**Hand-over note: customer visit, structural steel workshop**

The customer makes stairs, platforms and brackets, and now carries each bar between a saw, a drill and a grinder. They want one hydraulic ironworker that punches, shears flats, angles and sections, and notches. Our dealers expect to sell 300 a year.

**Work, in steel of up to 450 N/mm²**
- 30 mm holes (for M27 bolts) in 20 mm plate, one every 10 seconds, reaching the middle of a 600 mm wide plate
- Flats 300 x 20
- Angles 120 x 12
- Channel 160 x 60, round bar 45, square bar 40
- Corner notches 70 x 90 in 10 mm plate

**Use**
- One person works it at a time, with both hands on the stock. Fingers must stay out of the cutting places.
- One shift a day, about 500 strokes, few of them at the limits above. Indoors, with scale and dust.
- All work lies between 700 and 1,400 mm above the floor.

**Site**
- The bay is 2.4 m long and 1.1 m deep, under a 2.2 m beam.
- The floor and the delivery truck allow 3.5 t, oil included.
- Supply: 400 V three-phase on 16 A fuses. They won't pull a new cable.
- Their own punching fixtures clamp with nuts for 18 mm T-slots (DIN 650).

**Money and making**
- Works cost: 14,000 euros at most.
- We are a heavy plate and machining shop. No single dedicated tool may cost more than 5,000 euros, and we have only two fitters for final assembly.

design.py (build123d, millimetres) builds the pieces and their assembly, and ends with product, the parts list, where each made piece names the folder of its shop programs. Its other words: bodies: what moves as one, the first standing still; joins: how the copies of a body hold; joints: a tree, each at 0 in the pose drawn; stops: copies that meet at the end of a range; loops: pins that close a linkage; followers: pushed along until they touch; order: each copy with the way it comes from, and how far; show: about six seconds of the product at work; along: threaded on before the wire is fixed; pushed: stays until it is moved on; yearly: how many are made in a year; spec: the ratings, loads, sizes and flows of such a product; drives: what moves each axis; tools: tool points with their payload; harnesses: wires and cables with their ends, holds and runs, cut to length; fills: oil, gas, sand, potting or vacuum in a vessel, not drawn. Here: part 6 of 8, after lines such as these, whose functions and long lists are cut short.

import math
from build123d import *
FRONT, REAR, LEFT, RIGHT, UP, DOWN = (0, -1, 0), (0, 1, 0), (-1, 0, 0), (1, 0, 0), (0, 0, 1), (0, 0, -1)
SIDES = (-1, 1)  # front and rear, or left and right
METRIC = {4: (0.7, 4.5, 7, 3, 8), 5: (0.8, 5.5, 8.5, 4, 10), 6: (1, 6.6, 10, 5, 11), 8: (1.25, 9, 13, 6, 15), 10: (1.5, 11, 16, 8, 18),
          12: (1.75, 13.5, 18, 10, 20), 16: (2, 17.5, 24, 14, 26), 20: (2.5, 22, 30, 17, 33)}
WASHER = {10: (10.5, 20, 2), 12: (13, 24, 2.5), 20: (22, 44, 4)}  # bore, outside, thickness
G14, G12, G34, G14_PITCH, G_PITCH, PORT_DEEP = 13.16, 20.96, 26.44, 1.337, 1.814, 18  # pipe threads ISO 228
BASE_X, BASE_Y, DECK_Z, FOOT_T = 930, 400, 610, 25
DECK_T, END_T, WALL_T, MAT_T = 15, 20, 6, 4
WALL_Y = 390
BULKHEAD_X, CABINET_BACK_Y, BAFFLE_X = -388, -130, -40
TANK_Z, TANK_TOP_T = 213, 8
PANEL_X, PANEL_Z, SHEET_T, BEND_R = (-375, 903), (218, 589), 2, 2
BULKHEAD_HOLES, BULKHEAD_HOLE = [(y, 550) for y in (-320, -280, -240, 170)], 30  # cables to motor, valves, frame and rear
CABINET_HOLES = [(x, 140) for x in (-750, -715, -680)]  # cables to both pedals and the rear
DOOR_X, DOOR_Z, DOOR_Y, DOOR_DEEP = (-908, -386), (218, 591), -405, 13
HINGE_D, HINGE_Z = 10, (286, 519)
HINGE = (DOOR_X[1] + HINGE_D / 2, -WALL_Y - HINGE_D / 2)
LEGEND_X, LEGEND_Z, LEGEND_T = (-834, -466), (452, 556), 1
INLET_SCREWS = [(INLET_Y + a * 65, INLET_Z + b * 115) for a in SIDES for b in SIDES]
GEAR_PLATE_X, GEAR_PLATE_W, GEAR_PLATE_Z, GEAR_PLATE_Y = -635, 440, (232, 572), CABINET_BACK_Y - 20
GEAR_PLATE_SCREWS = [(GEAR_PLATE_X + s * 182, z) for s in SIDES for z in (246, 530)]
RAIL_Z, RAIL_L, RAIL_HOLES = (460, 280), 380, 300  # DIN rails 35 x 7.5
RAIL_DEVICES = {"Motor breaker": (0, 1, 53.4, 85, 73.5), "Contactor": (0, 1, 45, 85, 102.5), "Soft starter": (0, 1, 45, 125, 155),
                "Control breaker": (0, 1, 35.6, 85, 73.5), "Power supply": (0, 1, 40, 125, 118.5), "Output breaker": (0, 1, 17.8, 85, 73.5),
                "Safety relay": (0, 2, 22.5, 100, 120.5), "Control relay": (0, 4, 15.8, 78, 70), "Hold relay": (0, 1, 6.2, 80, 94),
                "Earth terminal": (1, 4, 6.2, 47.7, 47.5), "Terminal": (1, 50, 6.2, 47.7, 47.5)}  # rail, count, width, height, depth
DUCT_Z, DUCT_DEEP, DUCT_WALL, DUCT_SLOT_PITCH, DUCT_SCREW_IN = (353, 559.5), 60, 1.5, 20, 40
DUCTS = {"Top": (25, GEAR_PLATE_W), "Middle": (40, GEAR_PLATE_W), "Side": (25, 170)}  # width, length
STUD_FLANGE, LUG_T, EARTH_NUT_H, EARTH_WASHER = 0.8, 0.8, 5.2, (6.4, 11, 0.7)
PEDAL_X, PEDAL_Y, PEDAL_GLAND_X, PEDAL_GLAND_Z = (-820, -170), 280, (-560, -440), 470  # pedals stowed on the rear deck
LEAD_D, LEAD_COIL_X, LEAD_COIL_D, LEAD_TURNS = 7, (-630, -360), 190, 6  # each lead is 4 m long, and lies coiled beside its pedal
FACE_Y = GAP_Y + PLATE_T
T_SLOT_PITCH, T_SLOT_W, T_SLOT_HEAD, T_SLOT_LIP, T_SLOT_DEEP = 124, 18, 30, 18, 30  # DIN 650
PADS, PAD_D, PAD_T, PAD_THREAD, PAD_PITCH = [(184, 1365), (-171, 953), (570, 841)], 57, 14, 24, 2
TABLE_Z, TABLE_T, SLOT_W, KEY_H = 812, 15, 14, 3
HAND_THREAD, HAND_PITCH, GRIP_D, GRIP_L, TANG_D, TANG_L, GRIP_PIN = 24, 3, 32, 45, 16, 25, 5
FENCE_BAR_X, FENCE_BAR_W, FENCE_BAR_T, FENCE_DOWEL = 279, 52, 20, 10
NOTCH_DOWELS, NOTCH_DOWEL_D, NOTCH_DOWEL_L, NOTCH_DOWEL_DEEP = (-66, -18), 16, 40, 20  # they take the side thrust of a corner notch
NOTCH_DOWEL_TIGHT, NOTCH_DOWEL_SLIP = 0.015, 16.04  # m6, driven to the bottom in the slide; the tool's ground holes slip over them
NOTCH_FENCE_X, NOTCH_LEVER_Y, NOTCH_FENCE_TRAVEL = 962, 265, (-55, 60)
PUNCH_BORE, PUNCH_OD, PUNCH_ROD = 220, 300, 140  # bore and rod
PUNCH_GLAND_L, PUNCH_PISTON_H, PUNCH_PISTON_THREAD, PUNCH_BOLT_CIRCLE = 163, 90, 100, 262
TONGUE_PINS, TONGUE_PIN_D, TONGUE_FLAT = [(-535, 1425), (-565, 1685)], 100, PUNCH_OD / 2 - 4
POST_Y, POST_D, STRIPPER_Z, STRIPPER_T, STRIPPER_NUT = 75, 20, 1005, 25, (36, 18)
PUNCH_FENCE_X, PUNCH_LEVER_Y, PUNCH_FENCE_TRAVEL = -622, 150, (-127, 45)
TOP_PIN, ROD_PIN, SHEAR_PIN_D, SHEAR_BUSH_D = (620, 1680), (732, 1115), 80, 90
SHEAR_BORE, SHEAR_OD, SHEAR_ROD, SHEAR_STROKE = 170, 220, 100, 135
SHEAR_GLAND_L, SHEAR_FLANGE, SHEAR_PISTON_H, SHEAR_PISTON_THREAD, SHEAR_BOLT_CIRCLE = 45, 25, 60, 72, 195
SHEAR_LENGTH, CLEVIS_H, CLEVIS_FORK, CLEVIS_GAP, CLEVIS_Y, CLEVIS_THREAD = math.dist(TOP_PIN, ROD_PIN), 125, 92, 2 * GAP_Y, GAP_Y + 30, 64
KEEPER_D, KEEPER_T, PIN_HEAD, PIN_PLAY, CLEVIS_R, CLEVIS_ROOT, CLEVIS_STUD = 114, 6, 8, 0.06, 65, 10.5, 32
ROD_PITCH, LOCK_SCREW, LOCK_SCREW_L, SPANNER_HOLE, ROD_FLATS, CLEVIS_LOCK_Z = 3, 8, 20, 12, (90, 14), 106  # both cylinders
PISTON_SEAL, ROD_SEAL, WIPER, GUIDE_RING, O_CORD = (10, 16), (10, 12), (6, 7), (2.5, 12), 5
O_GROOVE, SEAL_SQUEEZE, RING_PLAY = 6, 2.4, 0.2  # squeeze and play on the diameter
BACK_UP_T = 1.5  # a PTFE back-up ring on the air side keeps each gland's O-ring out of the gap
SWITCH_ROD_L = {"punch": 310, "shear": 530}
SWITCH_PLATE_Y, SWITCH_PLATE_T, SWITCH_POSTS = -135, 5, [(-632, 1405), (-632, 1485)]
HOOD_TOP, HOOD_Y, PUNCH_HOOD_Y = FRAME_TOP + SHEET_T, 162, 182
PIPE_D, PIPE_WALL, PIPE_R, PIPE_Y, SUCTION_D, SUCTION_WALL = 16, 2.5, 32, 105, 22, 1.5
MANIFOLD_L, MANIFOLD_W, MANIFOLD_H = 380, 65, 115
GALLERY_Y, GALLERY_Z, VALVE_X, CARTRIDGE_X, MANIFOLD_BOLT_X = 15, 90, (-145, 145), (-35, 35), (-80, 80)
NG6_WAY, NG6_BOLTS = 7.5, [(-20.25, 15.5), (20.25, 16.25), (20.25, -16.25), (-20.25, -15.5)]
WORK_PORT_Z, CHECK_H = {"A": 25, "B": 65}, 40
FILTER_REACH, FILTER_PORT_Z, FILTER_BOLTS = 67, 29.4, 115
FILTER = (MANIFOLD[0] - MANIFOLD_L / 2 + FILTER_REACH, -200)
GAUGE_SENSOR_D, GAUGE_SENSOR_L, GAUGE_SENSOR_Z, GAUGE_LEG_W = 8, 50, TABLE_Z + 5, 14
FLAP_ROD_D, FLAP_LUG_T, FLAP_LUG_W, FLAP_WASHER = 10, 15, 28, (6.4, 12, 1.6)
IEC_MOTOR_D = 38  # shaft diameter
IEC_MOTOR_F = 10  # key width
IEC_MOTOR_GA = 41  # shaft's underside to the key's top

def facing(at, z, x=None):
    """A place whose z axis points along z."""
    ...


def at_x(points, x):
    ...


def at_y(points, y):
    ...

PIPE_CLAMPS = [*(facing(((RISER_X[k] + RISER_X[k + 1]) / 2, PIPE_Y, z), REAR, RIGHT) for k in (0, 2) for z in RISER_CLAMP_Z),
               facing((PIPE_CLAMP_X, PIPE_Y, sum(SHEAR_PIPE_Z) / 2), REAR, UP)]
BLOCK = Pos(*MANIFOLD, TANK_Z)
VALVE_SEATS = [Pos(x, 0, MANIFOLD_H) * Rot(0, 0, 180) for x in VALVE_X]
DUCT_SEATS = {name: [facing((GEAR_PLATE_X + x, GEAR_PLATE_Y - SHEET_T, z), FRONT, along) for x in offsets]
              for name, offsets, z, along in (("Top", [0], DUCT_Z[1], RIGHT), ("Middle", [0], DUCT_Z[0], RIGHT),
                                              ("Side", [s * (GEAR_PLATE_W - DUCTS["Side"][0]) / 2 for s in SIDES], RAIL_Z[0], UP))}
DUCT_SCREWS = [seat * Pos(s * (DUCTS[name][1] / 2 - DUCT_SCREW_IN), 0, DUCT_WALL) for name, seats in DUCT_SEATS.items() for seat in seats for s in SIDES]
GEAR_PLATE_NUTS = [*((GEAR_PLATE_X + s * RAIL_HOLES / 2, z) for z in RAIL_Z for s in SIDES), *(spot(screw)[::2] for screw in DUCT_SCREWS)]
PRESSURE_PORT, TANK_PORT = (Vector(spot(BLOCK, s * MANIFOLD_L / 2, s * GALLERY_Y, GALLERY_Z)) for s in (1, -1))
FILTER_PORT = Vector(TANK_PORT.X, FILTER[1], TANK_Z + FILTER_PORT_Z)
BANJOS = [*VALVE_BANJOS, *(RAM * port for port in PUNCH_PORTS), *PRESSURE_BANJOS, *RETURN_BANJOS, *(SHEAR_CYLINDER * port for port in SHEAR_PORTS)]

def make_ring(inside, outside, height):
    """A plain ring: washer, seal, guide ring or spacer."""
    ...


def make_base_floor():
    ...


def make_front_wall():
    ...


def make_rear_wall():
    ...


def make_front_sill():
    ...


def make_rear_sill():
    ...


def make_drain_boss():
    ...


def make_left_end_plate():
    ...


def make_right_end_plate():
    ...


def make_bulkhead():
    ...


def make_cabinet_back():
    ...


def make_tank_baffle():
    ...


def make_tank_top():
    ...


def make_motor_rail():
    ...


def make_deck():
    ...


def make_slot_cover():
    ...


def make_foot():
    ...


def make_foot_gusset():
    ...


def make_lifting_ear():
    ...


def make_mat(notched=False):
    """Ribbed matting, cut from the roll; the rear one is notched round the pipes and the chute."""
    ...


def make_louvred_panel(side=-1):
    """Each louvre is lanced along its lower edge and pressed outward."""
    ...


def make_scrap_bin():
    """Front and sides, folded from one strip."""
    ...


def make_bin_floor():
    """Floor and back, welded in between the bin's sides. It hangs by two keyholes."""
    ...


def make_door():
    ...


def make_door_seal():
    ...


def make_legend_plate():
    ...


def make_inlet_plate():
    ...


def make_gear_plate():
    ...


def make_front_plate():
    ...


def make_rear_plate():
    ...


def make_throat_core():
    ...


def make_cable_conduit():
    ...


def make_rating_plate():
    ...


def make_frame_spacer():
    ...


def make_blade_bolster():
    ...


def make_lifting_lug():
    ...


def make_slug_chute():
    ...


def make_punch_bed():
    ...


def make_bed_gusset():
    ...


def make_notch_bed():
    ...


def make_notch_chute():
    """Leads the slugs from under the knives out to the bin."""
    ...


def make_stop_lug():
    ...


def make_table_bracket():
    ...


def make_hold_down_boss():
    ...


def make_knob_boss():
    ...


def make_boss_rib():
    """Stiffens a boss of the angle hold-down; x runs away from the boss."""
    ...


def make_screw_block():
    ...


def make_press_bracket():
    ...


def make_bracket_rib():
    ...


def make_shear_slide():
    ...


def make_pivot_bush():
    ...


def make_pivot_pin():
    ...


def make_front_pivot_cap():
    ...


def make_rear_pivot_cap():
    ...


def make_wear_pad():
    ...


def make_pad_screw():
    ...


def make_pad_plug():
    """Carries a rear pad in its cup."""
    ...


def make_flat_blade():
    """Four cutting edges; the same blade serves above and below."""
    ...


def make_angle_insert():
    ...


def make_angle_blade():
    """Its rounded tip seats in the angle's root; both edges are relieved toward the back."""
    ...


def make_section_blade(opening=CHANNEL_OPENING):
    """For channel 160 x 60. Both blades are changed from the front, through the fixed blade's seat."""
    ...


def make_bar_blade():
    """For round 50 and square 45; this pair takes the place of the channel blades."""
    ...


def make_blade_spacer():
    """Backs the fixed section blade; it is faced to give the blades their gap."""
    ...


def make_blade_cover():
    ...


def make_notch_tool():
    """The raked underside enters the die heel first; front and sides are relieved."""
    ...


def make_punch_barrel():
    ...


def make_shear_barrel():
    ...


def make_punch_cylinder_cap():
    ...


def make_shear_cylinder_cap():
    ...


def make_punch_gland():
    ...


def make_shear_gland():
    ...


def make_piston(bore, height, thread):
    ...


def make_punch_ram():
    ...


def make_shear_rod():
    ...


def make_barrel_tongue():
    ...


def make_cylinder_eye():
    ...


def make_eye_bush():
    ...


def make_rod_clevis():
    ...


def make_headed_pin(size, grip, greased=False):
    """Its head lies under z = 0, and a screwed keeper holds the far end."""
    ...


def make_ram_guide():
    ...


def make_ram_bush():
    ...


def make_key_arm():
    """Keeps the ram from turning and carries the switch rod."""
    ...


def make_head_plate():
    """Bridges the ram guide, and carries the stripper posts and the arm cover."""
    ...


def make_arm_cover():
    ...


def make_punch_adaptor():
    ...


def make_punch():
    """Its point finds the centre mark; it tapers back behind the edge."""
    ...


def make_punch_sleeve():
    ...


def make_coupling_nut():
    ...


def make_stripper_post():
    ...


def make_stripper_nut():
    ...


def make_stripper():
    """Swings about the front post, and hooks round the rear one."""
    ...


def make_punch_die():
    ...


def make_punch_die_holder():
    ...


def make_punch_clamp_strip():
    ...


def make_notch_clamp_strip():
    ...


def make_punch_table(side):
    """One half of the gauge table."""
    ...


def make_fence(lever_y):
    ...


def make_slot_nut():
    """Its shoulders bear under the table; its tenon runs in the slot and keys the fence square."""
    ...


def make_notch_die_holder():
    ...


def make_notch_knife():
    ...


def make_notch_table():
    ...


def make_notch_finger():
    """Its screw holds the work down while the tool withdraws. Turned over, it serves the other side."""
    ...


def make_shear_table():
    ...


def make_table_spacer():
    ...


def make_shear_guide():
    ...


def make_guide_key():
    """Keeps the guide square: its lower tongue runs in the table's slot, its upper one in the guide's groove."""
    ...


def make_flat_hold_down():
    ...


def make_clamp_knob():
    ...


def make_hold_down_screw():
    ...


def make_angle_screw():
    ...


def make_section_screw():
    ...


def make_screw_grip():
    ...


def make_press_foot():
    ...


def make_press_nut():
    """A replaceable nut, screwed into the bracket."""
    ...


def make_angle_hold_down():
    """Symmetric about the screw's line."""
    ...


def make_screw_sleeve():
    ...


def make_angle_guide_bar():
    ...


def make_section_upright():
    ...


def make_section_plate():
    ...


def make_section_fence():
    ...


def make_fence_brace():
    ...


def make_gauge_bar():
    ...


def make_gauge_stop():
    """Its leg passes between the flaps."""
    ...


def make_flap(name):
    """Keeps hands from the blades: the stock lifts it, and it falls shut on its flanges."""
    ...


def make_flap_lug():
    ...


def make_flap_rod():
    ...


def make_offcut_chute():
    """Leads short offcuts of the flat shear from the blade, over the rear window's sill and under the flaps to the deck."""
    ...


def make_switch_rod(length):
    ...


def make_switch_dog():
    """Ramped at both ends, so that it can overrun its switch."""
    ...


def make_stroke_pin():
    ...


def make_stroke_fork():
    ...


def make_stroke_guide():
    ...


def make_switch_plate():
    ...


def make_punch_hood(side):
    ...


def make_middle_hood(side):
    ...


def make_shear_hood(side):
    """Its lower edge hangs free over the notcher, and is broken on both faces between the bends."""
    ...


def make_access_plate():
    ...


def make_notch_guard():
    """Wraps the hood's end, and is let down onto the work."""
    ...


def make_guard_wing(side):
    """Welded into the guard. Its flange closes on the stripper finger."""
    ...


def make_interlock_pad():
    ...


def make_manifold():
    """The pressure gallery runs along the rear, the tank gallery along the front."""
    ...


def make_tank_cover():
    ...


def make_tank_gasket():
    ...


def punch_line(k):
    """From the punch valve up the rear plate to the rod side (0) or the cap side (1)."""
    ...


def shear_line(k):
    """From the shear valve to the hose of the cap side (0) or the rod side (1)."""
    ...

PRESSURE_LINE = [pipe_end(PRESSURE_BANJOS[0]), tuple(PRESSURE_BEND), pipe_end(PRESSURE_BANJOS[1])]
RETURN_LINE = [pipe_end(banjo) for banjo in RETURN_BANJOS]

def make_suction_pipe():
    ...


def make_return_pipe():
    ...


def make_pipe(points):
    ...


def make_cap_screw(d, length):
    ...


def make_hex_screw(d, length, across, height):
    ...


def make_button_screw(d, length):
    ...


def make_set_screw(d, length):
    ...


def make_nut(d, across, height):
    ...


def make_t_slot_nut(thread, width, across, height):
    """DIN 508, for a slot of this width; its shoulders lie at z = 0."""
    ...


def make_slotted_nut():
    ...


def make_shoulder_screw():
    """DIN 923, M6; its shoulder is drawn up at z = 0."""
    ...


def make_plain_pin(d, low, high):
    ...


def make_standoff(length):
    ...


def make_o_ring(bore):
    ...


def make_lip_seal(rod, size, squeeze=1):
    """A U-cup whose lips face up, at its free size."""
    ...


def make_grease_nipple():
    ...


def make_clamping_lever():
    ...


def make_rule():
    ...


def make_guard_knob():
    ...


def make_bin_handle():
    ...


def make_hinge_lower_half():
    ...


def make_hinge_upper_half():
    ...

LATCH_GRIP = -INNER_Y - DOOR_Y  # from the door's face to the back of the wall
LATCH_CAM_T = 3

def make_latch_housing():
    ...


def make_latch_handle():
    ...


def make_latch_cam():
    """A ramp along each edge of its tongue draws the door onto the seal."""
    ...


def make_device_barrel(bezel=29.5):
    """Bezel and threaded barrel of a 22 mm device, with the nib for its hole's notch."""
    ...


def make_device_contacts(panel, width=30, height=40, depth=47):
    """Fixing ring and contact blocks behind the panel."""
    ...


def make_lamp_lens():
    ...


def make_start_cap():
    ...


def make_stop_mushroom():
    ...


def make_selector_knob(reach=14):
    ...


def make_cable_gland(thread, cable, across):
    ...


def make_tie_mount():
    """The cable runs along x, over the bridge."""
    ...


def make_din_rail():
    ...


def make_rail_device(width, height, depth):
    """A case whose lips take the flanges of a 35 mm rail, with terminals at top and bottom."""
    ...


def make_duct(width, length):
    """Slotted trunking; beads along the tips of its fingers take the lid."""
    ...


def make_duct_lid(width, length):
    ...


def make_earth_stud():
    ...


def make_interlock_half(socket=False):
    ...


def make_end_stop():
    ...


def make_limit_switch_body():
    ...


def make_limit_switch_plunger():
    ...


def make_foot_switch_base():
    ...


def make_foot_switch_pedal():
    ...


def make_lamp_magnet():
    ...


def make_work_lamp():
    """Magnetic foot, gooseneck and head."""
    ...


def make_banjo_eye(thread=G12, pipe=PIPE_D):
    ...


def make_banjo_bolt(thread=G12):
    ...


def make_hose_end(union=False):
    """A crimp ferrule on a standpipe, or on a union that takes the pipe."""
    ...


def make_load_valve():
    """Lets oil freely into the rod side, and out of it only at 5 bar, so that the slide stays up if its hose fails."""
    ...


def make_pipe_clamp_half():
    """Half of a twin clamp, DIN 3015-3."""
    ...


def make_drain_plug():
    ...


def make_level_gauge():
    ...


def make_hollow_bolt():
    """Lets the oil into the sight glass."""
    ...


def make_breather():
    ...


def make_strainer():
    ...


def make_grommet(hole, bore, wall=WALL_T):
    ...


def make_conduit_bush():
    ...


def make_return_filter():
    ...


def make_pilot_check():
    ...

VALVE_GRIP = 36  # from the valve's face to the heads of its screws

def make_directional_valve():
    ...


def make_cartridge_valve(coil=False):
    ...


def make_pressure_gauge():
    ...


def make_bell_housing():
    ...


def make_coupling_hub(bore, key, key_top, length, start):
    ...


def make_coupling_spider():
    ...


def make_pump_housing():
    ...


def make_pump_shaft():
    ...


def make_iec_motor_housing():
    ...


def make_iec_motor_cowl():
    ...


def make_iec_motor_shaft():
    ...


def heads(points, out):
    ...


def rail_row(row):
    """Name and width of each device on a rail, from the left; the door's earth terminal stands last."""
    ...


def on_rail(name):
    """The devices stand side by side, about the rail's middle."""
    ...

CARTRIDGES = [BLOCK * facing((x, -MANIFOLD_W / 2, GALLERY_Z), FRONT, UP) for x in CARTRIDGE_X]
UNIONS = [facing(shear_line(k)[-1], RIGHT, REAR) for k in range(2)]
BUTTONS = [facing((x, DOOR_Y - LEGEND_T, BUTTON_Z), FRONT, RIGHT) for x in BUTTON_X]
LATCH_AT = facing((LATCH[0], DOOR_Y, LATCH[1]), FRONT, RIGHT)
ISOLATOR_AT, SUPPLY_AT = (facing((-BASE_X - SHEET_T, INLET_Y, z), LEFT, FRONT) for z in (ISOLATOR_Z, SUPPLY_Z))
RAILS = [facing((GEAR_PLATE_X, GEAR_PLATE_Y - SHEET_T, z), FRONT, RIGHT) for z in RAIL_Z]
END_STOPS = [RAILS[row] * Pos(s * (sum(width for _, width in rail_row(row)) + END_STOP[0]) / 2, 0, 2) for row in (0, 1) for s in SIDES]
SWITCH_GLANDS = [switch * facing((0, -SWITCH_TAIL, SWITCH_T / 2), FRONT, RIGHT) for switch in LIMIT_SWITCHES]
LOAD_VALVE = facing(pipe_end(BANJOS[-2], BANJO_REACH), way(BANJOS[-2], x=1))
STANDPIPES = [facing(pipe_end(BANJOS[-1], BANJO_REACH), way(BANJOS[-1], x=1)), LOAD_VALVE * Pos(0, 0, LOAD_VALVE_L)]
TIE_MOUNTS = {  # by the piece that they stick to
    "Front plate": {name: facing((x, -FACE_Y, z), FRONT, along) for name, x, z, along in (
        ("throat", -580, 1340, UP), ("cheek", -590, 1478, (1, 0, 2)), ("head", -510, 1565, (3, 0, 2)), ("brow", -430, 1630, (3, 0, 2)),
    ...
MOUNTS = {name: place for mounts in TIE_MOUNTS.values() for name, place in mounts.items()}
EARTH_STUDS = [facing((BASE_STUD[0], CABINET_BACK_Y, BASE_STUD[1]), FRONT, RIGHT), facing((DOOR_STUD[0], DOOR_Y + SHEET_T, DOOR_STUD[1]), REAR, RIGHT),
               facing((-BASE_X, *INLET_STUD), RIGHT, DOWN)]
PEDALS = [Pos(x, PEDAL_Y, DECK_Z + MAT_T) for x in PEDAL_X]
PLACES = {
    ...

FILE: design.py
    "Pilot check valve": [BLOCK * seat for seat in VALVE_SEATS],
    "Directional valve": [BLOCK * seat * Pos(0, 0, CHECK_H) for seat in VALVE_SEATS],
    "Valve screw": [BLOCK * seat * Pos(*bolt, CHECK_H + VALVE_GRIP) for seat in VALVE_SEATS for bolt in NG6_BOLTS],
    "Relief valve": CARTRIDGES[:1],
    "Unloading valve": CARTRIDGES[1:],
    "Pressure gauge": [BLOCK * Pos(0, GALLERY_Y, MANIFOLD_H)],
    "Return filter": [Pos(*FILTER, TANK_Z)],
    "Filter screw": heads([(FILTER[0], FILTER[1] + s * FILTER_BOLTS / 2, TANK_Z + 9) for s in SIDES], UP),
    "Banjo": BANJOS,
    "Banjo bolt": BANJOS,
    "Pressure pipe": [Pos()],
    "Return pipe": [facing(RETURN_LINE[0], FILTER_PORT - TANK_PORT)],
    "Punch up pipe": [Pos()],
    "Punch down pipe": [Pos()],
    "Shear down pipe": [Pos()],
    "Shear up pipe": [Pos()],
    "Hose union": UNIONS,
    "Hose standpipe": STANDPIPES,
    "Load valve": [LOAD_VALVE],
    "Clamp saddle": [clamp * Rot(180, 0, 0) for clamp in PIPE_CLAMPS],
    "Clamp cap": PIPE_CLAMPS,
    "Pipe clamp screw": [clamp * Pos(0, 0, PIPE_Y - FACE_Y) for clamp in PIPE_CLAMPS],
    # cabinet
    "Door": [Pos(0, DOOR_Y, 0)],
    "Door seal": [Pos(0, -WALL_Y, 0)],
    "Legend plate": [Pos(0, DOOR_Y, 0)],
    "Hinge lower half": [Pos(*HINGE, z) for z in HINGE_Z],
    "Hinge upper half": [Pos(*HINGE, z) for z in HINGE_Z],
    "Latch housing": [LATCH_AT],
    "Latch handle": [LATCH_AT],
    "Latch nut": [LATCH_AT * Pos(0, 0, -SHEET_T - 5)],
    "Latch cam": [LATCH_AT],
    "Latch screw": [LATCH_AT * facing((0, 0, -LATCH_GRIP - LATCH_CAM_T), DOWN)],
    "Pilot lamp": BUTTONS[:1],
    "Pilot lens": BUTTONS[:1],
    "Stop button": BUTTONS[1:2],
    "Stop mushroom": BUTTONS[1:2],
    "Start button": BUTTONS[2:3],
    "Start cap": BUTTONS[2:3],
    "Selector": BUTTONS[3:],
    "Selector knob": [button * Rot(0, 0, 45) for button in BUTTONS[3:]],
    "Contact block": BUTTONS,
    "Inlet plate": [Pos(-BASE_X, 0, 0)],
    "Inlet screw": heads(at_x(INLET_SCREWS, -BASE_X - SHEET_T), LEFT),
    "Isolator": [ISOLATOR_AT],
    "Isolator knob": [ISOLATOR_AT],
    "Isolator contacts": [ISOLATOR_AT],
    "Supply gland": [SUPPLY_AT],
    "Supply gland nut": [SUPPLY_AT * Pos(0, 0, -SHEET_T - 6)],
    "Gear plate post": heads(at_y(GEAR_PLATE_SCREWS, CABINET_BACK_Y), FRONT),
    "Gear plate": [Pos(0, GEAR_PLATE_Y, 0)],
    "Gear plate screw": heads(at_y(GEAR_PLATE_SCREWS, GEAR_PLATE_Y - SHEET_T), FRONT),
    "DIN rail": RAILS,
    "Rail screw": [rail * Pos(s * RAIL_HOLES / 2, 0, 1) for rail in RAILS for s in SIDES],
    "Top duct": DUCT_SEATS["Top"],
    "Top duct lid": [seat * Pos(0, 0, DUCT_DEEP) for seat in DUCT_SEATS["Top"]],
    "Middle duct": DUCT_SEATS["Middle"],
    "Middle duct lid": [seat * Pos(0, 0, DUCT_DEEP) for seat in DUCT_SEATS["Middle"]],
    "Side duct": DUCT_SEATS["Side"],
    "Side duct lid": [seat * Pos(0, 0, DUCT_DEEP) for seat in DUCT_SEATS["Side"]],
    "Duct screw": DUCT_SCREWS,
    "Gear plate nut": heads(at_y(GEAR_PLATE_NUTS, GEAR_PLATE_Y), REAR),
    "Motor breaker": on_rail("Motor breaker"),
    "Control breaker": on_rail("Control breaker"),
    "Output breaker": on_rail("Output breaker"),
    "Contactor": on_rail("Contactor"),
    "Soft starter": on_rail("Soft starter"),
    "Safety relay": on_rail("Safety relay"),
    "Power supply": on_rail("Power supply"),
    "Control relay": on_rail("Control relay"),
    "Hold relay": on_rail("Hold relay"),
    "Earth terminal": on_rail("Earth terminal"),
    "Terminal": on_rail("Terminal"),
    "End stop": END_STOPS,
    "End stop screw": [stop * Pos(0, 0, 19) for stop in END_STOPS],
    "Earth stud": EARTH_STUDS,
    "Earth nut": [stud * Pos(0, 0, STUD_FLANGE + k * (EARTH_NUT_H + LUG_T + EARTH_WASHER[2])) for stud in EARTH_STUDS for k in (0, 1)],
    "Earth washer": [stud * Pos(0, 0, STUD_FLANGE + EARTH_NUT_H + LUG_T) for stud in EARTH_STUDS],
    "Switch gland": SWITCH_GLANDS,
    "Tie mount": list(MOUNTS.values()),
    "Bulkhead grommet": heads(at_x(BULKHEAD_HOLES, BULKHEAD_X), RIGHT),
    "Cabinet grommet": heads(at_y(CABINET_HOLES, CABINET_BACK_Y + WALL_T), FRONT),
    "Pedal gland": heads([(x, WALL_Y, PEDAL_GLAND_Z) for x in PEDAL_GLAND_X], REAR),
    "Foot switch": PEDALS,
    "Pedal": PEDALS,
}


def placed(name, piece):
    return [place * piece for place in PLACES[name]]


if __name__ == "__main__":
    assembly = Compound(children=[
        *placed("Base floor", make_base_floor()),  # Base floor
        *placed("Front wall", make_front_wall()),  # Front wall
        *placed("Rear wall", make_rear_wall()),  # Rear wall
        *placed("Front sill", make_front_sill()),  # Front sill
        *placed("Rear sill", make_rear_sill()),  # Rear sill
        *placed("Drain boss", make_drain_boss()),  # Drain boss
        *placed("Left end plate", make_left_end_plate()),  # Left end plate
        *placed("Right end plate", make_right_end_plate()),  # Right end plate
        *placed("Bulkhead", make_bulkhead()),  # Bulkhead
        *placed("Cabinet back", make_cabinet_back()),  # Cabinet back
        *placed("Tank baffle", make_tank_baffle()),  # Tank baffle
        *placed("Tank top", make_tank_top()),  # Tank top
        *placed("Motor rail", make_motor_rail()),  # Motor rail
        *placed("Deck", make_deck()),  # Deck
        *placed("Foot", make_foot()),  # Foot
        *placed("Foot gusset", make_foot_gusset()),  # Foot gusset
        *placed("Lifting ear", make_lifting_ear()),  # Lifting ear
        *placed("Front mat", make_mat()),  # Front mat
        *placed("Rear mat", make_mat(notched=True)),  # Rear mat
        *placed("Slot cover", make_slot_cover()),  # Slot cover
        *placed("Slot cover screw", make_button_screw(6, 12)),  # Slot cover screw
        *placed("Front panel", make_louvred_panel()),  # Front panel
        *placed("Rear panel", make_louvred_panel(1)),  # Rear panel
        *placed("Panel screw", make_button_screw(6, 10)),  # Panel screw
        *placed("Drain plug", make_drain_plug()),  # Drain plug
        *placed("Level gauge", make_level_gauge()),  # Level gauge
        *placed("Level gauge screw", make_hollow_bolt()),  # Level gauge screw
        *placed("Scrap bin", make_scrap_bin()),  # Scrap bin
        *placed("Bin floor", make_bin_floor()),  # Bin floor
        *placed("Bin handle", make_bin_handle()),  # Bin handle
        *placed("Bin handle screw", make_button_screw(6, 12)),  # Bin handle screw
        *placed("Bin screw", make_shoulder_screw()),  # Bin screw
        *placed("Front plate", make_front_plate()),  # Front plate
        *placed("Rear plate", make_rear_plate()),  # Rear plate
        *placed("Throat core", make_throat_core()),  # Throat core
        *placed("Blade bolster", make_blade_bolster()),  # Blade bolster
        *placed("Cable conduit", make_cable_conduit()),  # Cable conduit
        *placed("Conduit bush", make_conduit_bush()),  # Conduit bush
        *placed("Frame spacer", make_frame_spacer()),  # Frame spacer
        *placed("Spacer screw", make_cap_screw(12, 70)),  # Spacer screw
        *placed("Lifting lug", make_lifting_lug()),  # Lifting lug
        *placed("Slug chute", make_slug_chute()),  # Slug chute
        *placed("Punch bed", make_punch_bed()),  # Punch bed
        *placed("Bed gusset", make_bed_gusset()),  # Bed gusset
        *placed("Notch bed", make_notch_bed()),  # Notch bed
        *placed("Notch chute", make_notch_chute()),  # Notch chute
        *placed("Stop lug", make_stop_lug()),  # Stop lug
        *placed("Table bracket", make_table_bracket()),  # Table bracket
        *placed("Hold-down boss", make_hold_down_boss()),  # Hold-down boss
        *placed("Knob boss", make_knob_boss()),  # Knob boss
        *placed("Boss rib", make_boss_rib()),  # Boss rib
        *placed("Screw block", make_screw_block()),  # Screw block
        *placed("Press bracket", make_press_bracket()),  # Press bracket
        *placed("Bracket rib", make_bracket_rib()),  # Bracket rib
        *placed("Rating plate", make_rating_plate()),  # Rating plate
        *placed("Rating plate screw", make_button_screw(4, 8)),  # Rating plate screw
        *placed("Shear slide", make_shear_slide()),  # Shear slide
        *placed("Pivot bush", make_pivot_bush()),  # Pivot bush
        *placed("Pivot pin", make_pivot_pin()),  # Pivot pin
        *placed("Front pivot cap", make_front_pivot_cap()),  # Front pivot cap
        *placed("Rear pivot cap", make_rear_pivot_cap()),  # Rear pivot cap
        *placed("Pivot cap screw", make_cap_screw(10, 30)),  # Pivot cap screw
        *placed("Cap tail screw", make_cap_screw(10, 30)),  # Cap tail screw
        *placed("Wear pad", make_wear_pad()),  # Wear pad
        *placed("Pad screw", make_pad_screw()),  # Pad screw
        *placed("Pad lock nut", make_nut(PAD_THREAD, 36, 12)),  # Pad lock nut
        *placed("Pad plug", make_pad_plug()),  # Pad plug
        *placed("Plug lock nut", make_slotted_nut()),  # Plug lock nut
        *placed("Grease nipple", make_grease_nipple()),  # Grease nipple
        *placed("Flat blade", make_flat_blade()),  # Flat blade
        *placed("Lower blade screw", make_cap_screw(16, 45)),  # Lower blade screw
        *placed("Gap screw", make_set_screw(12, 25)),  # Gap screw
        *placed("Upper blade screw", make_cap_screw(16, 45)),  # Upper blade screw
        *placed("Angle insert", make_angle_insert()),  # Angle insert
        *placed("Angle blade", make_angle_blade()),  # Angle blade
        *placed("Section blade", make_section_blade()),  # Section blade
        *placed("Bar blade", make_bar_blade()),  # Bar blade
        *placed("Blade spacer", make_blade_spacer()),  # Blade spacer
        *placed("Blade cover", make_blade_cover()),  # Blade cover
        *placed("Section blade screw", make_cap_screw(12, 60)),  # Section blade screw
        *placed("Blade cover screw", make_cap_screw(12, 35)),  # Blade cover screw
        *placed("Fixed blade screw", make_cap_screw(12, 35)),  # Fixed blade screw
        *placed("Moving blade screw", make_cap_screw(12, 45)),  # Moving blade screw
        *placed("Notch tool", make_notch_tool()),  # Notch tool
        *placed("Notch tool screw", make_cap_screw(16, 60)),  # Notch tool screw
        *placed("Notch tool dowel", make_plain_pin(NOTCH_DOWEL_D + NOTCH_DOWEL_TIGHT, 0, NOTCH_DOWEL_L)),  # Notch tool dowel
        *placed("Shear barrel", make_shear_barrel()),  # Shear barrel
        *placed("Shear cylinder cap", make_shear_cylinder_cap()),  # Shear cylinder cap
        *placed("Cylinder eye", make_cylinder_eye()),  # Cylinder eye
        *placed("Eye bush", make_eye_bush()),  # Eye bush
        *placed("Shear gland", make_shear_gland()),  # Shear gland
        *placed("Shear gland screw", make_cap_screw(12, 30)),  # Shear gland screw
        *placed("Shear wiper", make_lip_seal(SHEAR_ROD, WIPER)),  # Shear wiper
        *placed("Shear rod seal", make_lip_seal(SHEAR_ROD, ROD_SEAL, SEAL_SQUEEZE)),  # Shear rod seal
        *placed("Shear rod ring", make_ring(SHEAR_ROD + RING_PLAY, SHEAR_ROD + 2 * GUIDE_RING[0], GUIDE_RING[1])),  # Shear rod ring
        *placed("Shear back-up ring", make_ring(SHEAR_BORE - 8, SHEAR_BORE, BACK_UP_T)),  # Shear back-up ring
        *placed("Shear gland O-ring", make_o_ring(SHEAR_BORE - 8)),  # Shear gland O-ring
        *placed("Shear rod", make_shear_rod()),  # Shear rod
        *placed("Shear piston", make_piston(SHEAR_BORE, SHEAR_PISTON_H, SHEAR_PISTON_THREAD)),  # Shear piston
        *placed("Shear piston seal", make_ring(SHEAR_BORE - 2 * PISTON_SEAL[0], SHEAR_BORE + SEAL_SQUEEZE, PISTON_SEAL[1])),  # Shear piston seal
        *placed("Shear piston ring", make_ring(SHEAR_BORE - 2 * GUIDE_RING[0], SHEAR_BORE - RING_PLAY, GUIDE_RING[1])),  # Shear piston ring
        *placed("Shear piston O-ring", make_o_ring(SHEAR_PISTON_THREAD)),  # Shear piston O-ring
        *placed("Rod clevis", make_rod_clevis()),  # Rod clevis
        *placed("Top pin", make_headed_pin(SHEAR_PIN_D, 2 * FACE_Y, greased=True)),  # Top pin
        *placed("Clevis pin", make_headed_pin(SHEAR_PIN_D, 2 * CLEVIS_Y, greased=True)),  # Clevis pin
        *placed("Pin keeper", make_ring(METRIC[12][1], KEEPER_D, KEEPER_T)),  # Pin keeper
        *placed("Keeper screw", make_cap_screw(12, 25)),  # Keeper screw
        *placed("Punch barrel", make_punch_barrel()),  # Punch barrel
        *placed("Punch cylinder cap", make_punch_cylinder_cap()),  # Punch cylinder cap
        *placed("Barrel tongue", make_barrel_tongue()),  # Barrel tongue
        *placed("Tongue pin", make_headed_pin(TONGUE_PIN_D, 2 * FACE_Y)),  # Tongue pin
        *placed("Tongue screw", make_set_screw(16, 50)),  # Tongue screw
        *placed("Punch gland", make_punch_gland()),  # Punch gland
        *placed("Punch gland screw", make_cap_screw(16, 45)),  # Punch gland screw
        *placed("Punch wiper", make_lip_seal(PUNCH_ROD, WIPER)),  # Punch wiper
        *placed("Punch rod seal", make_lip_seal(PUNCH_ROD, ROD_SEAL, SEAL_SQUEEZE)),  # Punch rod seal
        *placed("Punch rod ring", make_ring(PUNCH_ROD + RING_PLAY, PUNCH_ROD + 2 * GUIDE_RING[0], GUIDE_RING[1])),  # Punch rod ring
        *placed("Punch back-up ring", make_ring(PUNCH_BORE - 8, PUNCH_BORE, BACK_UP_T)),  # Punch back-up ring
        *placed("Punch gland O-ring", make_o_ring(PUNCH_BORE - 8)),  # Punch gland O-ring
        *placed("Punch ram", make_punch_ram()),  # Punch ram
        *placed("Punch piston", make_piston(PUNCH_BORE, PUNCH_PISTON_H, PUNCH_PISTON_THREAD)),  # Punch piston
        *placed("Punch piston seal", make_ring(PUNCH_BORE - 2 * PISTON_SEAL[0], PUNCH_BORE + SEAL_SQUEEZE, PISTON_SEAL[1])),  # Punch piston seal
        *placed("Punch piston ring", make_ring(PUNCH_BORE - 2 * GUIDE_RING[0], PUNCH_BORE - RING_PLAY, GUIDE_RING[1])),  # Punch piston ring
        *placed("Punch piston O-ring", make_o_ring(PUNCH_PISTON_THREAD)),  # Punch piston O-ring
        *placed("Lock screw", make_set_screw(LOCK_SCREW, LOCK_SCREW_L)),  # Lock screw
        *placed("Ram guide", make_ram_guide()),  # Ram guide
        *placed("Ram bush", make_ram_bush()),  # Ram bush
        *placed("Ram guide screw", make_cap_screw(12, 150)),  # Ram guide screw
        *placed("Key arm", make_key_arm()),  # Key arm
        *placed("Key arm screw", make_cap_screw(12, 100)),  # Key arm screw
        *placed("Head plate", make_head_plate()),  # Head plate
        *placed("Head plate screw", make_cap_screw(10, 30)),  # Head plate screw
        *placed("Arm cover", make_arm_cover()),  # Arm cover
        *placed("Arm cover nut", make_nut(5, 10, 4)),  # Arm cover nut
        *placed("Arm cover screw", make_cap_screw(5, 35)),  # Arm cover screw
        *placed("Punch adaptor", make_punch_adaptor()),  # Punch adaptor
        *placed("Punch", make_punch()),  # Punch
        *placed("Punch sleeve", make_punch_sleeve()),  # Punch sleeve
        *placed("Coupling nut", make_coupling_nut()),  # Coupling nut
        *placed("Stripper", make_stripper()),  # Stripper
        *placed("Stripper post", make_stripper_post()),  # Stripper post
        *placed("Stripper nut", make_stripper_nut()),  # Stripper nut
        *placed("Post lock nut", make_nut(POST_D, 30, 10)),  # Post lock nut
        *placed("Punch die holder", make_punch_die_holder()),  # Punch die holder
        *placed("Punch die", make_punch_die()),  # Punch die
        *placed("Die screw", make_set_screw(10, 16)),  # Die screw
        *placed("Punch clamp strip", make_punch_clamp_strip()),  # Punch clamp strip
        *placed("T-slot nut", make_t_slot_nut(16, T_SLOT_W, 28, 20)),  # T-slot nut
        *placed("Holder stud", make_plain_pin(16, -105, 0)),  # Holder stud
        *placed("Holder nut", make_nut(16, 24, 14.8)),  # Holder nut
        *placed("Front punch table", make_punch_table(-1)),  # Front punch table
        *placed("Rear punch table", make_punch_table(1)),  # Rear punch table
        *placed("Punch table screw", make_cap_screw(8, 16)),  # Punch table screw
        *placed("Punch fence", make_fence(PUNCH_LEVER_Y)),  # Punch fence
        *placed("Work lamp", make_work_lamp()),  # Work lamp
        *placed("Lamp magnet", make_lamp_magnet()),  # Lamp magnet
        *placed("Notch die holder", make_notch_die_holder()),  # Notch die holder
        *placed("Notch knife", make_notch_knife()),  # Notch knife
        *placed("Knife screw", make_cap_screw(10, 35)),  # Knife screw
        *placed("Notch clamp strip", make_notch_clamp_strip()),  # Notch clamp strip
        *placed("Notch holder screw", make_hex_screw(16, 80, 24, 10)),  # Notch holder screw
        *placed("Notch setting screw", make_cap_screw(16, 60)),  # Notch setting screw
        *placed("Notch table", make_notch_table()),  # Notch table
        *placed("Notch table screw", make_cap_screw(8, 20)),  # Notch table screw
        *placed("Notch fence", make_fence(NOTCH_LEVER_Y)),  # Notch fence
        *placed("Notch finger", make_notch_finger()),  # Notch finger
        *placed("Finger screw", make_cap_screw(12, 55)),  # Finger screw
        *placed("Finger tip screw", make_hex_screw(12, 60, 18, 7.5)),  # Finger tip screw
        *placed("Finger lock nut", make_nut(12, 18, 6)),  # Finger lock nut
        *placed("Table rule", make_rule()),  # Table rule
        *placed("Clamping lever", make_clamping_lever()),  # Clamping lever
        *placed("Lever washer", make_ring(*WASHER[10])),  # Lever washer
        *placed("Slot nut", make_slot_nut()),  # Slot nut
        *placed("Shear table", make_shear_table()),  # Shear table
        *placed("Table spacer", make_table_spacer()),  # Table spacer
        *placed("Shear table screw", make_cap_screw(10, 45)),  # Shear table screw
        *placed("Shear guide", make_shear_guide()),  # Shear guide
        *placed("Guide key", make_guide_key()),  # Guide key
        *placed("Guide nut", make_t_slot_nut(10, SLOT_W, 22, 16)),  # Guide nut
        *placed("Flat hold-down", make_flat_hold_down()),  # Flat hold-down
        *placed("Clamp knob", make_clamp_knob()),  # Clamp knob
        *placed("Hold-down screw", make_hold_down_screw()),  # Hold-down screw
        *placed("Angle screw", make_angle_screw()),  # Angle screw
        *placed("Section screw", make_section_screw()),  # Section screw
        *placed("Screw grip", make_screw_grip()),  # Screw grip
        *placed("Press foot", make_press_foot()),  # Press foot
        *placed("Grip pin", make_plain_pin(GRIP_PIN, -15, 15)),  # Grip pin
        *placed("Press nut", make_press_nut()),  # Press nut
        *placed("Angle hold-down", make_angle_hold_down()),  # Angle hold-down
        *placed("Screw sleeve", make_screw_sleeve()),  # Screw sleeve
        *placed("Angle guide bar", make_angle_guide_bar()),  # Angle guide bar
        *placed("Guide bar washer", make_ring(*WASHER[12])),  # Guide bar washer
        *placed("Guide bar screw", make_cap_screw(12, 40)),  # Guide bar screw
        *placed("Section upright", make_section_upright()),  # Section upright
        *placed("Section plate", make_section_plate()),  # Section plate
        *placed("Hold-down washer", make_ring(*WASHER[20])),  # Hold-down washer
        *placed("Hold-down bolt", make_cap_screw(20, 65)),  # Hold-down bolt
        *placed("Section fence", make_section_fence()),  # Section fence
        *placed("Fence brace", make_fence_brace()),  # Fence brace
        *placed("Fence dowel", make_plain_pin(FENCE_DOWEL, 0, 30)),  # Fence dowel
        *placed("Brace washer", make_ring(*WASHER[10])),  # Brace washer
        *placed("Brace screw", make_cap_screw(10, 35)),  # Brace screw
        *placed("Gauge bar", make_gauge_bar()),  # Gauge bar
        *placed("Gauge stop", make_gauge_stop()),  # Gauge stop
        *placed("Gauge sensor", make_plain_pin(GAUGE_SENSOR_D, 0, GAUGE_SENSOR_L)),  # Gauge sensor
        *placed("Gauge sensor nut", make_nut(GAUGE_SENSOR_D, 13, 4)),  # Gauge sensor nut
        *placed("Gauge end washer", make_ring(13, 44, 4)),  # Gauge end washer
        *placed("Gauge end screw", make_cap_screw(12, 25)),  # Gauge end screw
        *placed("Flap lug", make_flap_lug()),  # Flap lug
        *placed("Outlet flap", make_flap("Outlet")),  # Outlet flap
        *placed("Flat shear flap", make_flap("Flat shear")),  # Flat shear flap
        *placed("Flap washer", make_ring(*WASHER[10])),  # Flap washer
        *placed("Flap rod", make_flap_rod()),  # Flap rod
        *placed("Flap rod washer", make_ring(*FLAP_WASHER)),  # Flap rod washer
        *placed("Flap rod screw", make_button_screw(6, 12)),  # Flap rod screw
        *placed("Offcut chute", make_offcut_chute()),  # Offcut chute
        *placed("Chute screw", make_button_screw(6, 12)),  # Chute screw
        *placed("Punch switch rod", make_switch_rod(SWITCH_ROD_L["punch"])),  # Punch switch rod
        *placed("Shear switch rod", make_switch_rod(SWITCH_ROD_L["shear"])),  # Shear switch rod
        *placed("Switch dog", make_switch_dog()),  # Switch dog
        *placed("Dog screw", make_set_screw(5, 6)),  # Dog screw
        *placed("Stroke pin", make_stroke_pin()),  # Stroke pin
        *placed("Stroke fork", make_stroke_fork()),  # Stroke fork
        *placed("Stroke guide", make_stroke_guide()),  # Stroke guide
        *placed("Stroke guide screw", make_cap_screw(6, 35)),  # Stroke guide screw

        *placed("Switch post", make_standoff(-SWITCH_PLATE_Y - FACE_Y)),  # Switch post
        *placed("Switch plate", make_switch_plate()),  # Switch plate
        *placed("Switch plate screw", make_button_screw(6, 12)),  # Switch plate screw
        *placed("Limit switch", make_limit_switch_body()),  # Limit switch
        *placed("Switch plunger", make_limit_switch_plunger()),  # Switch plunger
        *placed("Limit switch screw", make_cap_screw(4, 35)),  # Limit switch screw
        *placed("Front punch hood", make_punch_hood(-1)),  # Front punch hood
        *placed("Rear punch hood", make_punch_hood(1)),  # Rear punch hood
        *placed("Front middle hood", make_middle_hood(-1)),  # Front middle hood
        *placed("Rear middle hood", make_middle_hood(1)),  # Rear middle hood
        *placed("Front shear hood", make_shear_hood(-1)),  # Front shear hood
        *placed("Rear shear hood", make_shear_hood(1)),  # Rear shear hood
        *placed("Punch hood post", make_standoff(PUNCH_HOOD_Y - SHEET_T - FACE_Y)),  # Punch hood post
        *placed("Shear hood post", make_standoff(HOOD_Y - SHEET_T - FACE_Y)),  # Shear hood post
        *placed("Punch hood screw", make_button_screw(6, 12)),  # Punch hood screw
        *placed("Shear hood screw", make_button_screw(6, 12)),  # Shear hood screw
        *placed("Hood tab screw", make_button_screw(6, 12)),  # Hood tab screw
        *placed("Hood top screw", make_button_screw(6, 12)),  # Hood top screw
        *placed("Access plate", make_access_plate()),  # Access plate
        *placed("Access screw", make_button_screw(5, 10)),  # Access screw
        *placed("Access nut", make_nut(5, 10, 4)),  # Access nut
        *placed("Notch guard", make_notch_guard()),  # Notch guard
        *placed("Front guard wing", make_guard_wing(-1)),  # Front guard wing
        *placed("Rear guard wing", make_guard_wing(1)),  # Rear guard wing
        *placed("Guard nut", make_nut(8, 14, 6.5)),  # Guard nut
        *placed("Guard knob", make_guard_knob()),  # Guard knob
        *placed("Interlock pad", make_interlock_pad()),  # Interlock pad
        *placed("Guard sensor", make_interlock_half(socket=True)),  # Guard sensor
        *placed("Guard actuator", make_interlock_half()),  # Guard actuator
        *placed("Interlock screw", make_cap_screw(4, 20)),  # Interlock screw
        *placed("Hood grommet", make_grommet(16, 12, SHEET_T)),  # Hood grommet
        *placed("Motor housing", make_iec_motor_housing()),  # Motor housing
        *placed("Motor cowl", make_iec_motor_cowl()),  # Motor cowl
        *placed("Motor shaft", make_iec_motor_shaft()),  # Motor shaft
        *placed("Motor gland", make_cable_gland(25, 11, 30)),  # Motor gland
        *placed("Bell housing", make_bell_housing()),  # Bell housing
        *placed("Motor screw", make_cap_screw(12, 30)),  # Motor screw
        *placed("Bell foot screw", make_cap_screw(12, 30)),  # Bell foot screw
        *placed("Motor hub", make_coupling_hub(IEC_MOTOR_D, IEC_MOTOR_F, IEC_MOTOR_GA - IEC_MOTOR_D / 2, 45, 0)),  # Motor hub
        *placed("Coupling spider", make_coupling_spider()),  # Coupling spider
        *placed("Pump hub", make_coupling_hub(15.85, 4, 9.7, 24, 22.5)),  # Pump hub
        *placed("Pump housing", make_pump_housing()),  # Pump housing
        *placed("Pump shaft", make_pump_shaft()),  # Pump shaft
        *placed("Pump screw", make_cap_screw(10, 35)),  # Pump screw
        *placed("Tank gasket", make_tank_gasket()),  # Tank gasket
        *placed("Tank cover", make_tank_cover()),  # Tank cover
        *placed("Tank cover screw", make_cap_screw(8, 16)),  # Tank cover screw
        *placed("Breather", make_breather()),  # Breather
        *placed("Suction grommet", make_grommet(30, SUCTION_D)),  # Suction grommet
        *placed("Suction pipe", make_suction_pipe()),  # Suction pipe
        *placed("Strainer", make_strainer()),  # Strainer
        *placed("Suction banjo", make_banjo_eye(G34, SUCTION_D)),  # Suction banjo
        *placed("Suction banjo bolt", make_banjo_bolt(G34)),  # Suction banjo bolt
        *placed("Manifold", make_manifold()),  # Manifold
        *placed("Manifold screw", make_cap_screw(8, 110)),  # Manifold screw
        *placed("Pilot check valve", make_pilot_check()),  # Pilot check valve
        *placed("Directional valve", make_directional_valve()),  # Directional valve
        *placed("Valve screw", make_cap_screw(5, 85)),  # Valve screw
        *placed("Relief valve", make_cartridge_valve()),  # Relief valve
        *placed("Unloading valve", make_cartridge_valve(coil=True)),  # Unloading valve
        *placed("Pressure gauge", make_pressure_gauge()),  # Pressure gauge
        *placed("Return filter", make_return_filter()),  # Return filter
        *placed("Filter screw", make_cap_screw(8, 20)),  # Filter screw
        *placed("Banjo", make_banjo_eye()),  # Banjo
        *placed("Banjo bolt", make_banjo_bolt()),  # Banjo bolt
        *placed("Pressure pipe", make_pipe(PRESSURE_LINE)),  # Pressure pipe
        *placed("Return pipe", make_return_pipe()),  # Return pipe
        *placed("Punch up pipe", make_pipe(punch_line(0))),  # Punch up pipe
        *placed("Punch down pipe", make_pipe(punch_line(1))),  # Punch down pipe
        *placed("Shear down pipe", make_pipe(shear_line(0))),  # Shear down pipe
        *placed("Shear up pipe", make_pipe(shear_line(1))),  # Shear up pipe
        *placed("Hose union", make_hose_end(union=True)),  # Hose union
        *placed("Hose standpipe", make_hose_end()),  # Hose standpipe
        *placed("Load valve", make_load_valve()),  # Load valve
        *placed("Clamp saddle", make_pipe_clamp_half()),  # Clamp saddle
        *placed("Clamp cap", make_pipe_clamp_half()),  # Clamp cap
        *placed("Pipe clamp screw", make_cap_screw(8, 55)),  # Pipe clamp screw
        *placed("Door", make_door()),  # Door
        *placed("Door seal", make_door_seal()),  # Door seal
        *placed("Legend plate", make_legend_plate()),  # Legend plate
        *placed("Hinge lower half", make_hinge_lower_half()),  # Hinge lower half
        *placed("Hinge upper half", make_hinge_upper_half()),  # Hinge upper half
        *placed("Latch housing", make_latch_housing()),  # Latch housing
        *placed("Latch handle", make_latch_handle()),  # Latch handle
        *placed("Latch nut", make_nut(22, 27, 5)),  # Latch nut
        *placed("Latch cam", make_latch_cam()),  # Latch cam
        *placed("Latch screw", make_button_screw(6, 10)),  # Latch screw
        *placed("Pilot lamp", make_device_barrel()),  # Pilot lamp
        *placed("Pilot lens", make_lamp_lens()),  # Pilot lens
        *placed("Stop button", make_device_barrel(40)),  # Stop button
        *placed("Stop mushroom", make_stop_mushroom()),  # Stop mushroom
        *placed("Start button", make_device_barrel()),  # Start button
        *placed("Start cap", make_start_cap()),  # Start cap
        *placed("Selector", make_device_barrel()),  # Selector
        *placed("Selector knob", make_selector_knob()),  # Selector knob
        *placed("Contact block", make_device_contacts(SHEET_T + LEGEND_T)),  # Contact block
        *placed("Inlet plate", make_inlet_plate()),  # Inlet plate
        *placed("Inlet screw", make_button_screw(6, 12)),  # Inlet screw
        *placed("Isolator", make_device_barrel()),  # Isolator
        *placed("Isolator knob", make_selector_knob(22)),  # Isolator knob
        *placed("Isolator contacts", make_device_contacts(SHEET_T, 48, 64, 72)),  # Isolator contacts
        *placed("Supply gland", make_cable_gland(25, 12, 30)),  # Supply gland
        *placed("Supply gland nut", make_nut(25, 32, 6)),  # Supply gland nut
        *placed("Gear plate post", make_standoff(CABINET_BACK_Y - GEAR_PLATE_Y)),  # Gear plate post
        *placed("Gear plate", make_gear_plate()),  # Gear plate
        *placed("Gear plate screw", make_button_screw(6, 12)),  # Gear plate screw
        *placed("DIN rail", make_din_rail()),  # DIN rail
        *placed("Rail screw", make_button_screw(5, 10)),  # Rail screw
        *placed("Top duct", make_duct(*DUCTS["Top"])),  # Top duct
        *placed("Top duct lid", make_duct_lid(*DUCTS["Top"])),  # Top duct lid
        *placed("Middle duct", make_duct(*DUCTS["Middle"])),  # Middle duct
        *placed("Middle duct lid", make_duct_lid(*DUCTS["Middle"])),  # Middle duct lid
        *placed("Side duct", make_duct(*DUCTS["Side"])),  # Side duct
        *placed("Side duct lid", make_duct_lid(*DUCTS["Side"])),  # Side duct lid
        *placed("Duct screw", make_button_screw(5, 10)),  # Duct screw
        *placed("Gear plate nut", make_nut(5, 8, 4.7)),  # Gear plate nut
        *placed("Motor breaker", make_rail_device(*RAIL_DEVICES["Motor breaker"][2:])),  # Motor breaker
        *placed("Control breaker", make_rail_device(*RAIL_DEVICES["Control breaker"][2:])),  # Control breaker
        *placed("Output breaker", make_rail_device(*RAIL_DEVICES["Output breaker"][2:])),  # Output breaker
        *placed("Contactor", make_rail_device(*RAIL_DEVICES["Contactor"][2:])),  # Contactor
        *placed("Soft starter", make_rail_device(*RAIL_DEVICES["Soft starter"][2:])),  # Soft starter
        *placed("Safety relay", make_rail_device(*RAIL_DEVICES["Safety relay"][2:])),  # Safety relay
        *placed("Power supply", make_rail_device(*RAIL_DEVICES["Power supply"][2:])),  # Power supply
        *placed("Control relay", make_rail_device(*RAIL_DEVICES["Control relay"][2:])),  # Control relay
        *placed("Hold relay", make_rail_device(*RAIL_DEVICES["Hold relay"][2:])),  # Hold relay
        *placed("Earth terminal", make_rail_device(*RAIL_DEVICES["Earth terminal"][2:])),  # Earth terminal
        *placed("Terminal", make_rail_device(*RAIL_DEVICES["Terminal"][2:])),  # Terminal
        *placed("End stop", make_end_stop()),  # End stop
        *placed("End stop screw", make_set_screw(4, 20)),  # End stop screw
        *placed("Earth stud", make_earth_stud()),  # Earth stud
        *placed("Earth nut", make_nut(6, 10, EARTH_NUT_H)),  # Earth nut
        *placed("Earth washer", make_ring(*EARTH_WASHER)),  # Earth washer
        *placed("Switch gland", make_cable_gland(20, 6, 24)),  # Switch gland
        *placed("Tie mount", make_tie_mount()),  # Tie mount
        *placed("Bulkhead grommet", make_grommet(BULKHEAD_HOLE, 24)),  # Bulkhead grommet
        *placed("Cabinet grommet", make_grommet(20, 13)),  # Cabinet grommet
        *placed("Pedal gland", make_cable_gland(16, LEAD_D, 20)),  # Pedal gland
        *placed("Foot switch", make_foot_switch_base()),  # Foot switch
        *placed("Pedal", make_foot_switch_pedal()),  # Pedal
    ])


# ---------------------------------------------------------------- product

S235, S355, C45, ALLOY, DC01 = "mild steel S235", "structural steel S355", "steel C45", "alloy steel 42CrMo4", "steel DC01"
D2, S7, CAST_STEEL, BRONZE, ALUMINIUM, PU, CASE = "tool steel D2", "tool steel S7", "cast steel", "bronze CuAl10", "aluminium 5052-H32", "rubber PU", "PA6-GF30 V0"
GREY, BLUE, YELLOW, GREEN = "#aeb3b0 paint", "#0c68b0 paint", "#e39b12 paint", "#2b5c34 rubber"
BLACK, DARK = "blackened steel", "#43352e steel"
PUMP_MOTOR = "IEC induction motor 132M B5, 7.5 kW, 1450 rpm, 400/690 V"
GEAR_PUMP = "gear pump group 2, 14 cm3, SAE A, threaded ports, 250 bar"
COUPLING = "jaw coupling 38, bores 38 and 15.88, 325 N m"
LIMIT_SWITCH = "limit switch 31 wide, roller plunger, 1 NC 1 NO, 240 V 3 A"
DOOR_LATCH = "quarter-turn cabinet latch with key-locking L handle, hole 22"
PILOT_LAMP = "signal lamp 22 mm, LED, 24 V AC/DC, white"
STOP_BUTTON = "emergency stop button 22 mm, 36 mm head, twist release, 2 NC"
START_BUTTON = "green start push button for a 22 mm hole, momentary, 1 NO, 24 V"
SELECTOR = "short-handle selector switch for a 22 mm hole, 3 maintained positions, 2 contacts, 24 V"
ISOLATOR = "lockable main switch handle, centre fixing 22 mm"
FOOT_SWITCH = "hooded foot switch, momentary changeover, 10 A 250 V"


def male(d, pitch, z0, z1):
    return {"male": True, "d": d, "pitch": pitch, "from": [0, 0, z0], "to": [0, 0, z1]}


def female(d, pitch, z0, z1):
    return {**male(d, pitch, z0, z1), "male": False}


def tapped(d, points, along, depth, pitch=None):
    return [{"male": False, "d": d, "pitch": pitch or METRIC[d][0], "from": p, "to": tuple(Vector(p) + Vector(along) * depth)} for p in points]


def made(material, finish, *threads):
    return {"material": material, "finish": finish, **({"threads": threads} if threads else {})}


def bought(name, material, finish, grams, *threads, **words):
    return {"bought": name, "grams": grams, **made(material, finish, *threads), **words}


def standard(name, finish=BLACK):
    return {"bought": name, "finish": finish}


def standoff(length):
    return bought(f"hexagon standoff M6 x {length}, male-female, steel", "steel", "zinc steel", round(0.68 * length), male(6, 1, 0, -10), female(6, 1, length - 14, length))


def each(*names):
    """All copies of these pieces."""
    return [f"{name}-{k + 1}" for name in names for k in range(len(PLACES[name]))]


def some(name, *numbers):
    return [f"{name}-{k}" for k in numbers]


def on_rails(row):
    """The copies on a rail, from the left."""
    names = [name for name, _ in rail_row(row)]
    return [f"{name}-{names[:k + 1].count(name)}" for k, name in enumerate(names)]


def earth_point(k):
    """Stud, lower nut, washer and upper nut; the lug lies under the washer."""
    return [f"Earth stud-{k}", f"Earth nut-{2 * k - 1}", f"Earth washer-{k}", f"Earth nut-{2 * k}"]


def mount(name):
    return f"Tie mount-{list(MOUNTS).index(name) + 1}"


def mounts_on(piece):
    return [mount(name) for name in TIE_MOUNTS[piece]]


def put(copies, source, travel=150):
    return {"put": each(copies) if isinstance(copies, str) else copies, "from": source, "travel": travel}


def singly(copies, source, travel=150):
    return [put([copy], source, travel) for copy in copies]


def led(copies, *path):
    return {"put": copies, "path": path}


def both_sides(name, travel=150, sources=(FRONT, REAR)):
    copies = each(name)
    return [put(copies[:len(copies) // 2], sources[0], travel), put(copies[len(copies) // 2:], sources[1], travel)]


def out_and_aside(name, first):
    """The front half of the copies comes in from the front, the rest from the rear, and then all go home along first."""
    copies = each(name)
    return [led(copies[:len(copies) // 2], first, (0, -600, 0)), led(copies[len(copies) // 2:], first, (0, 600, 0))]


def group(name, first, *steps):
    return {"group": name, "steps": [{"put": each(first) if isinstance(first, str) else first}, *steps]}
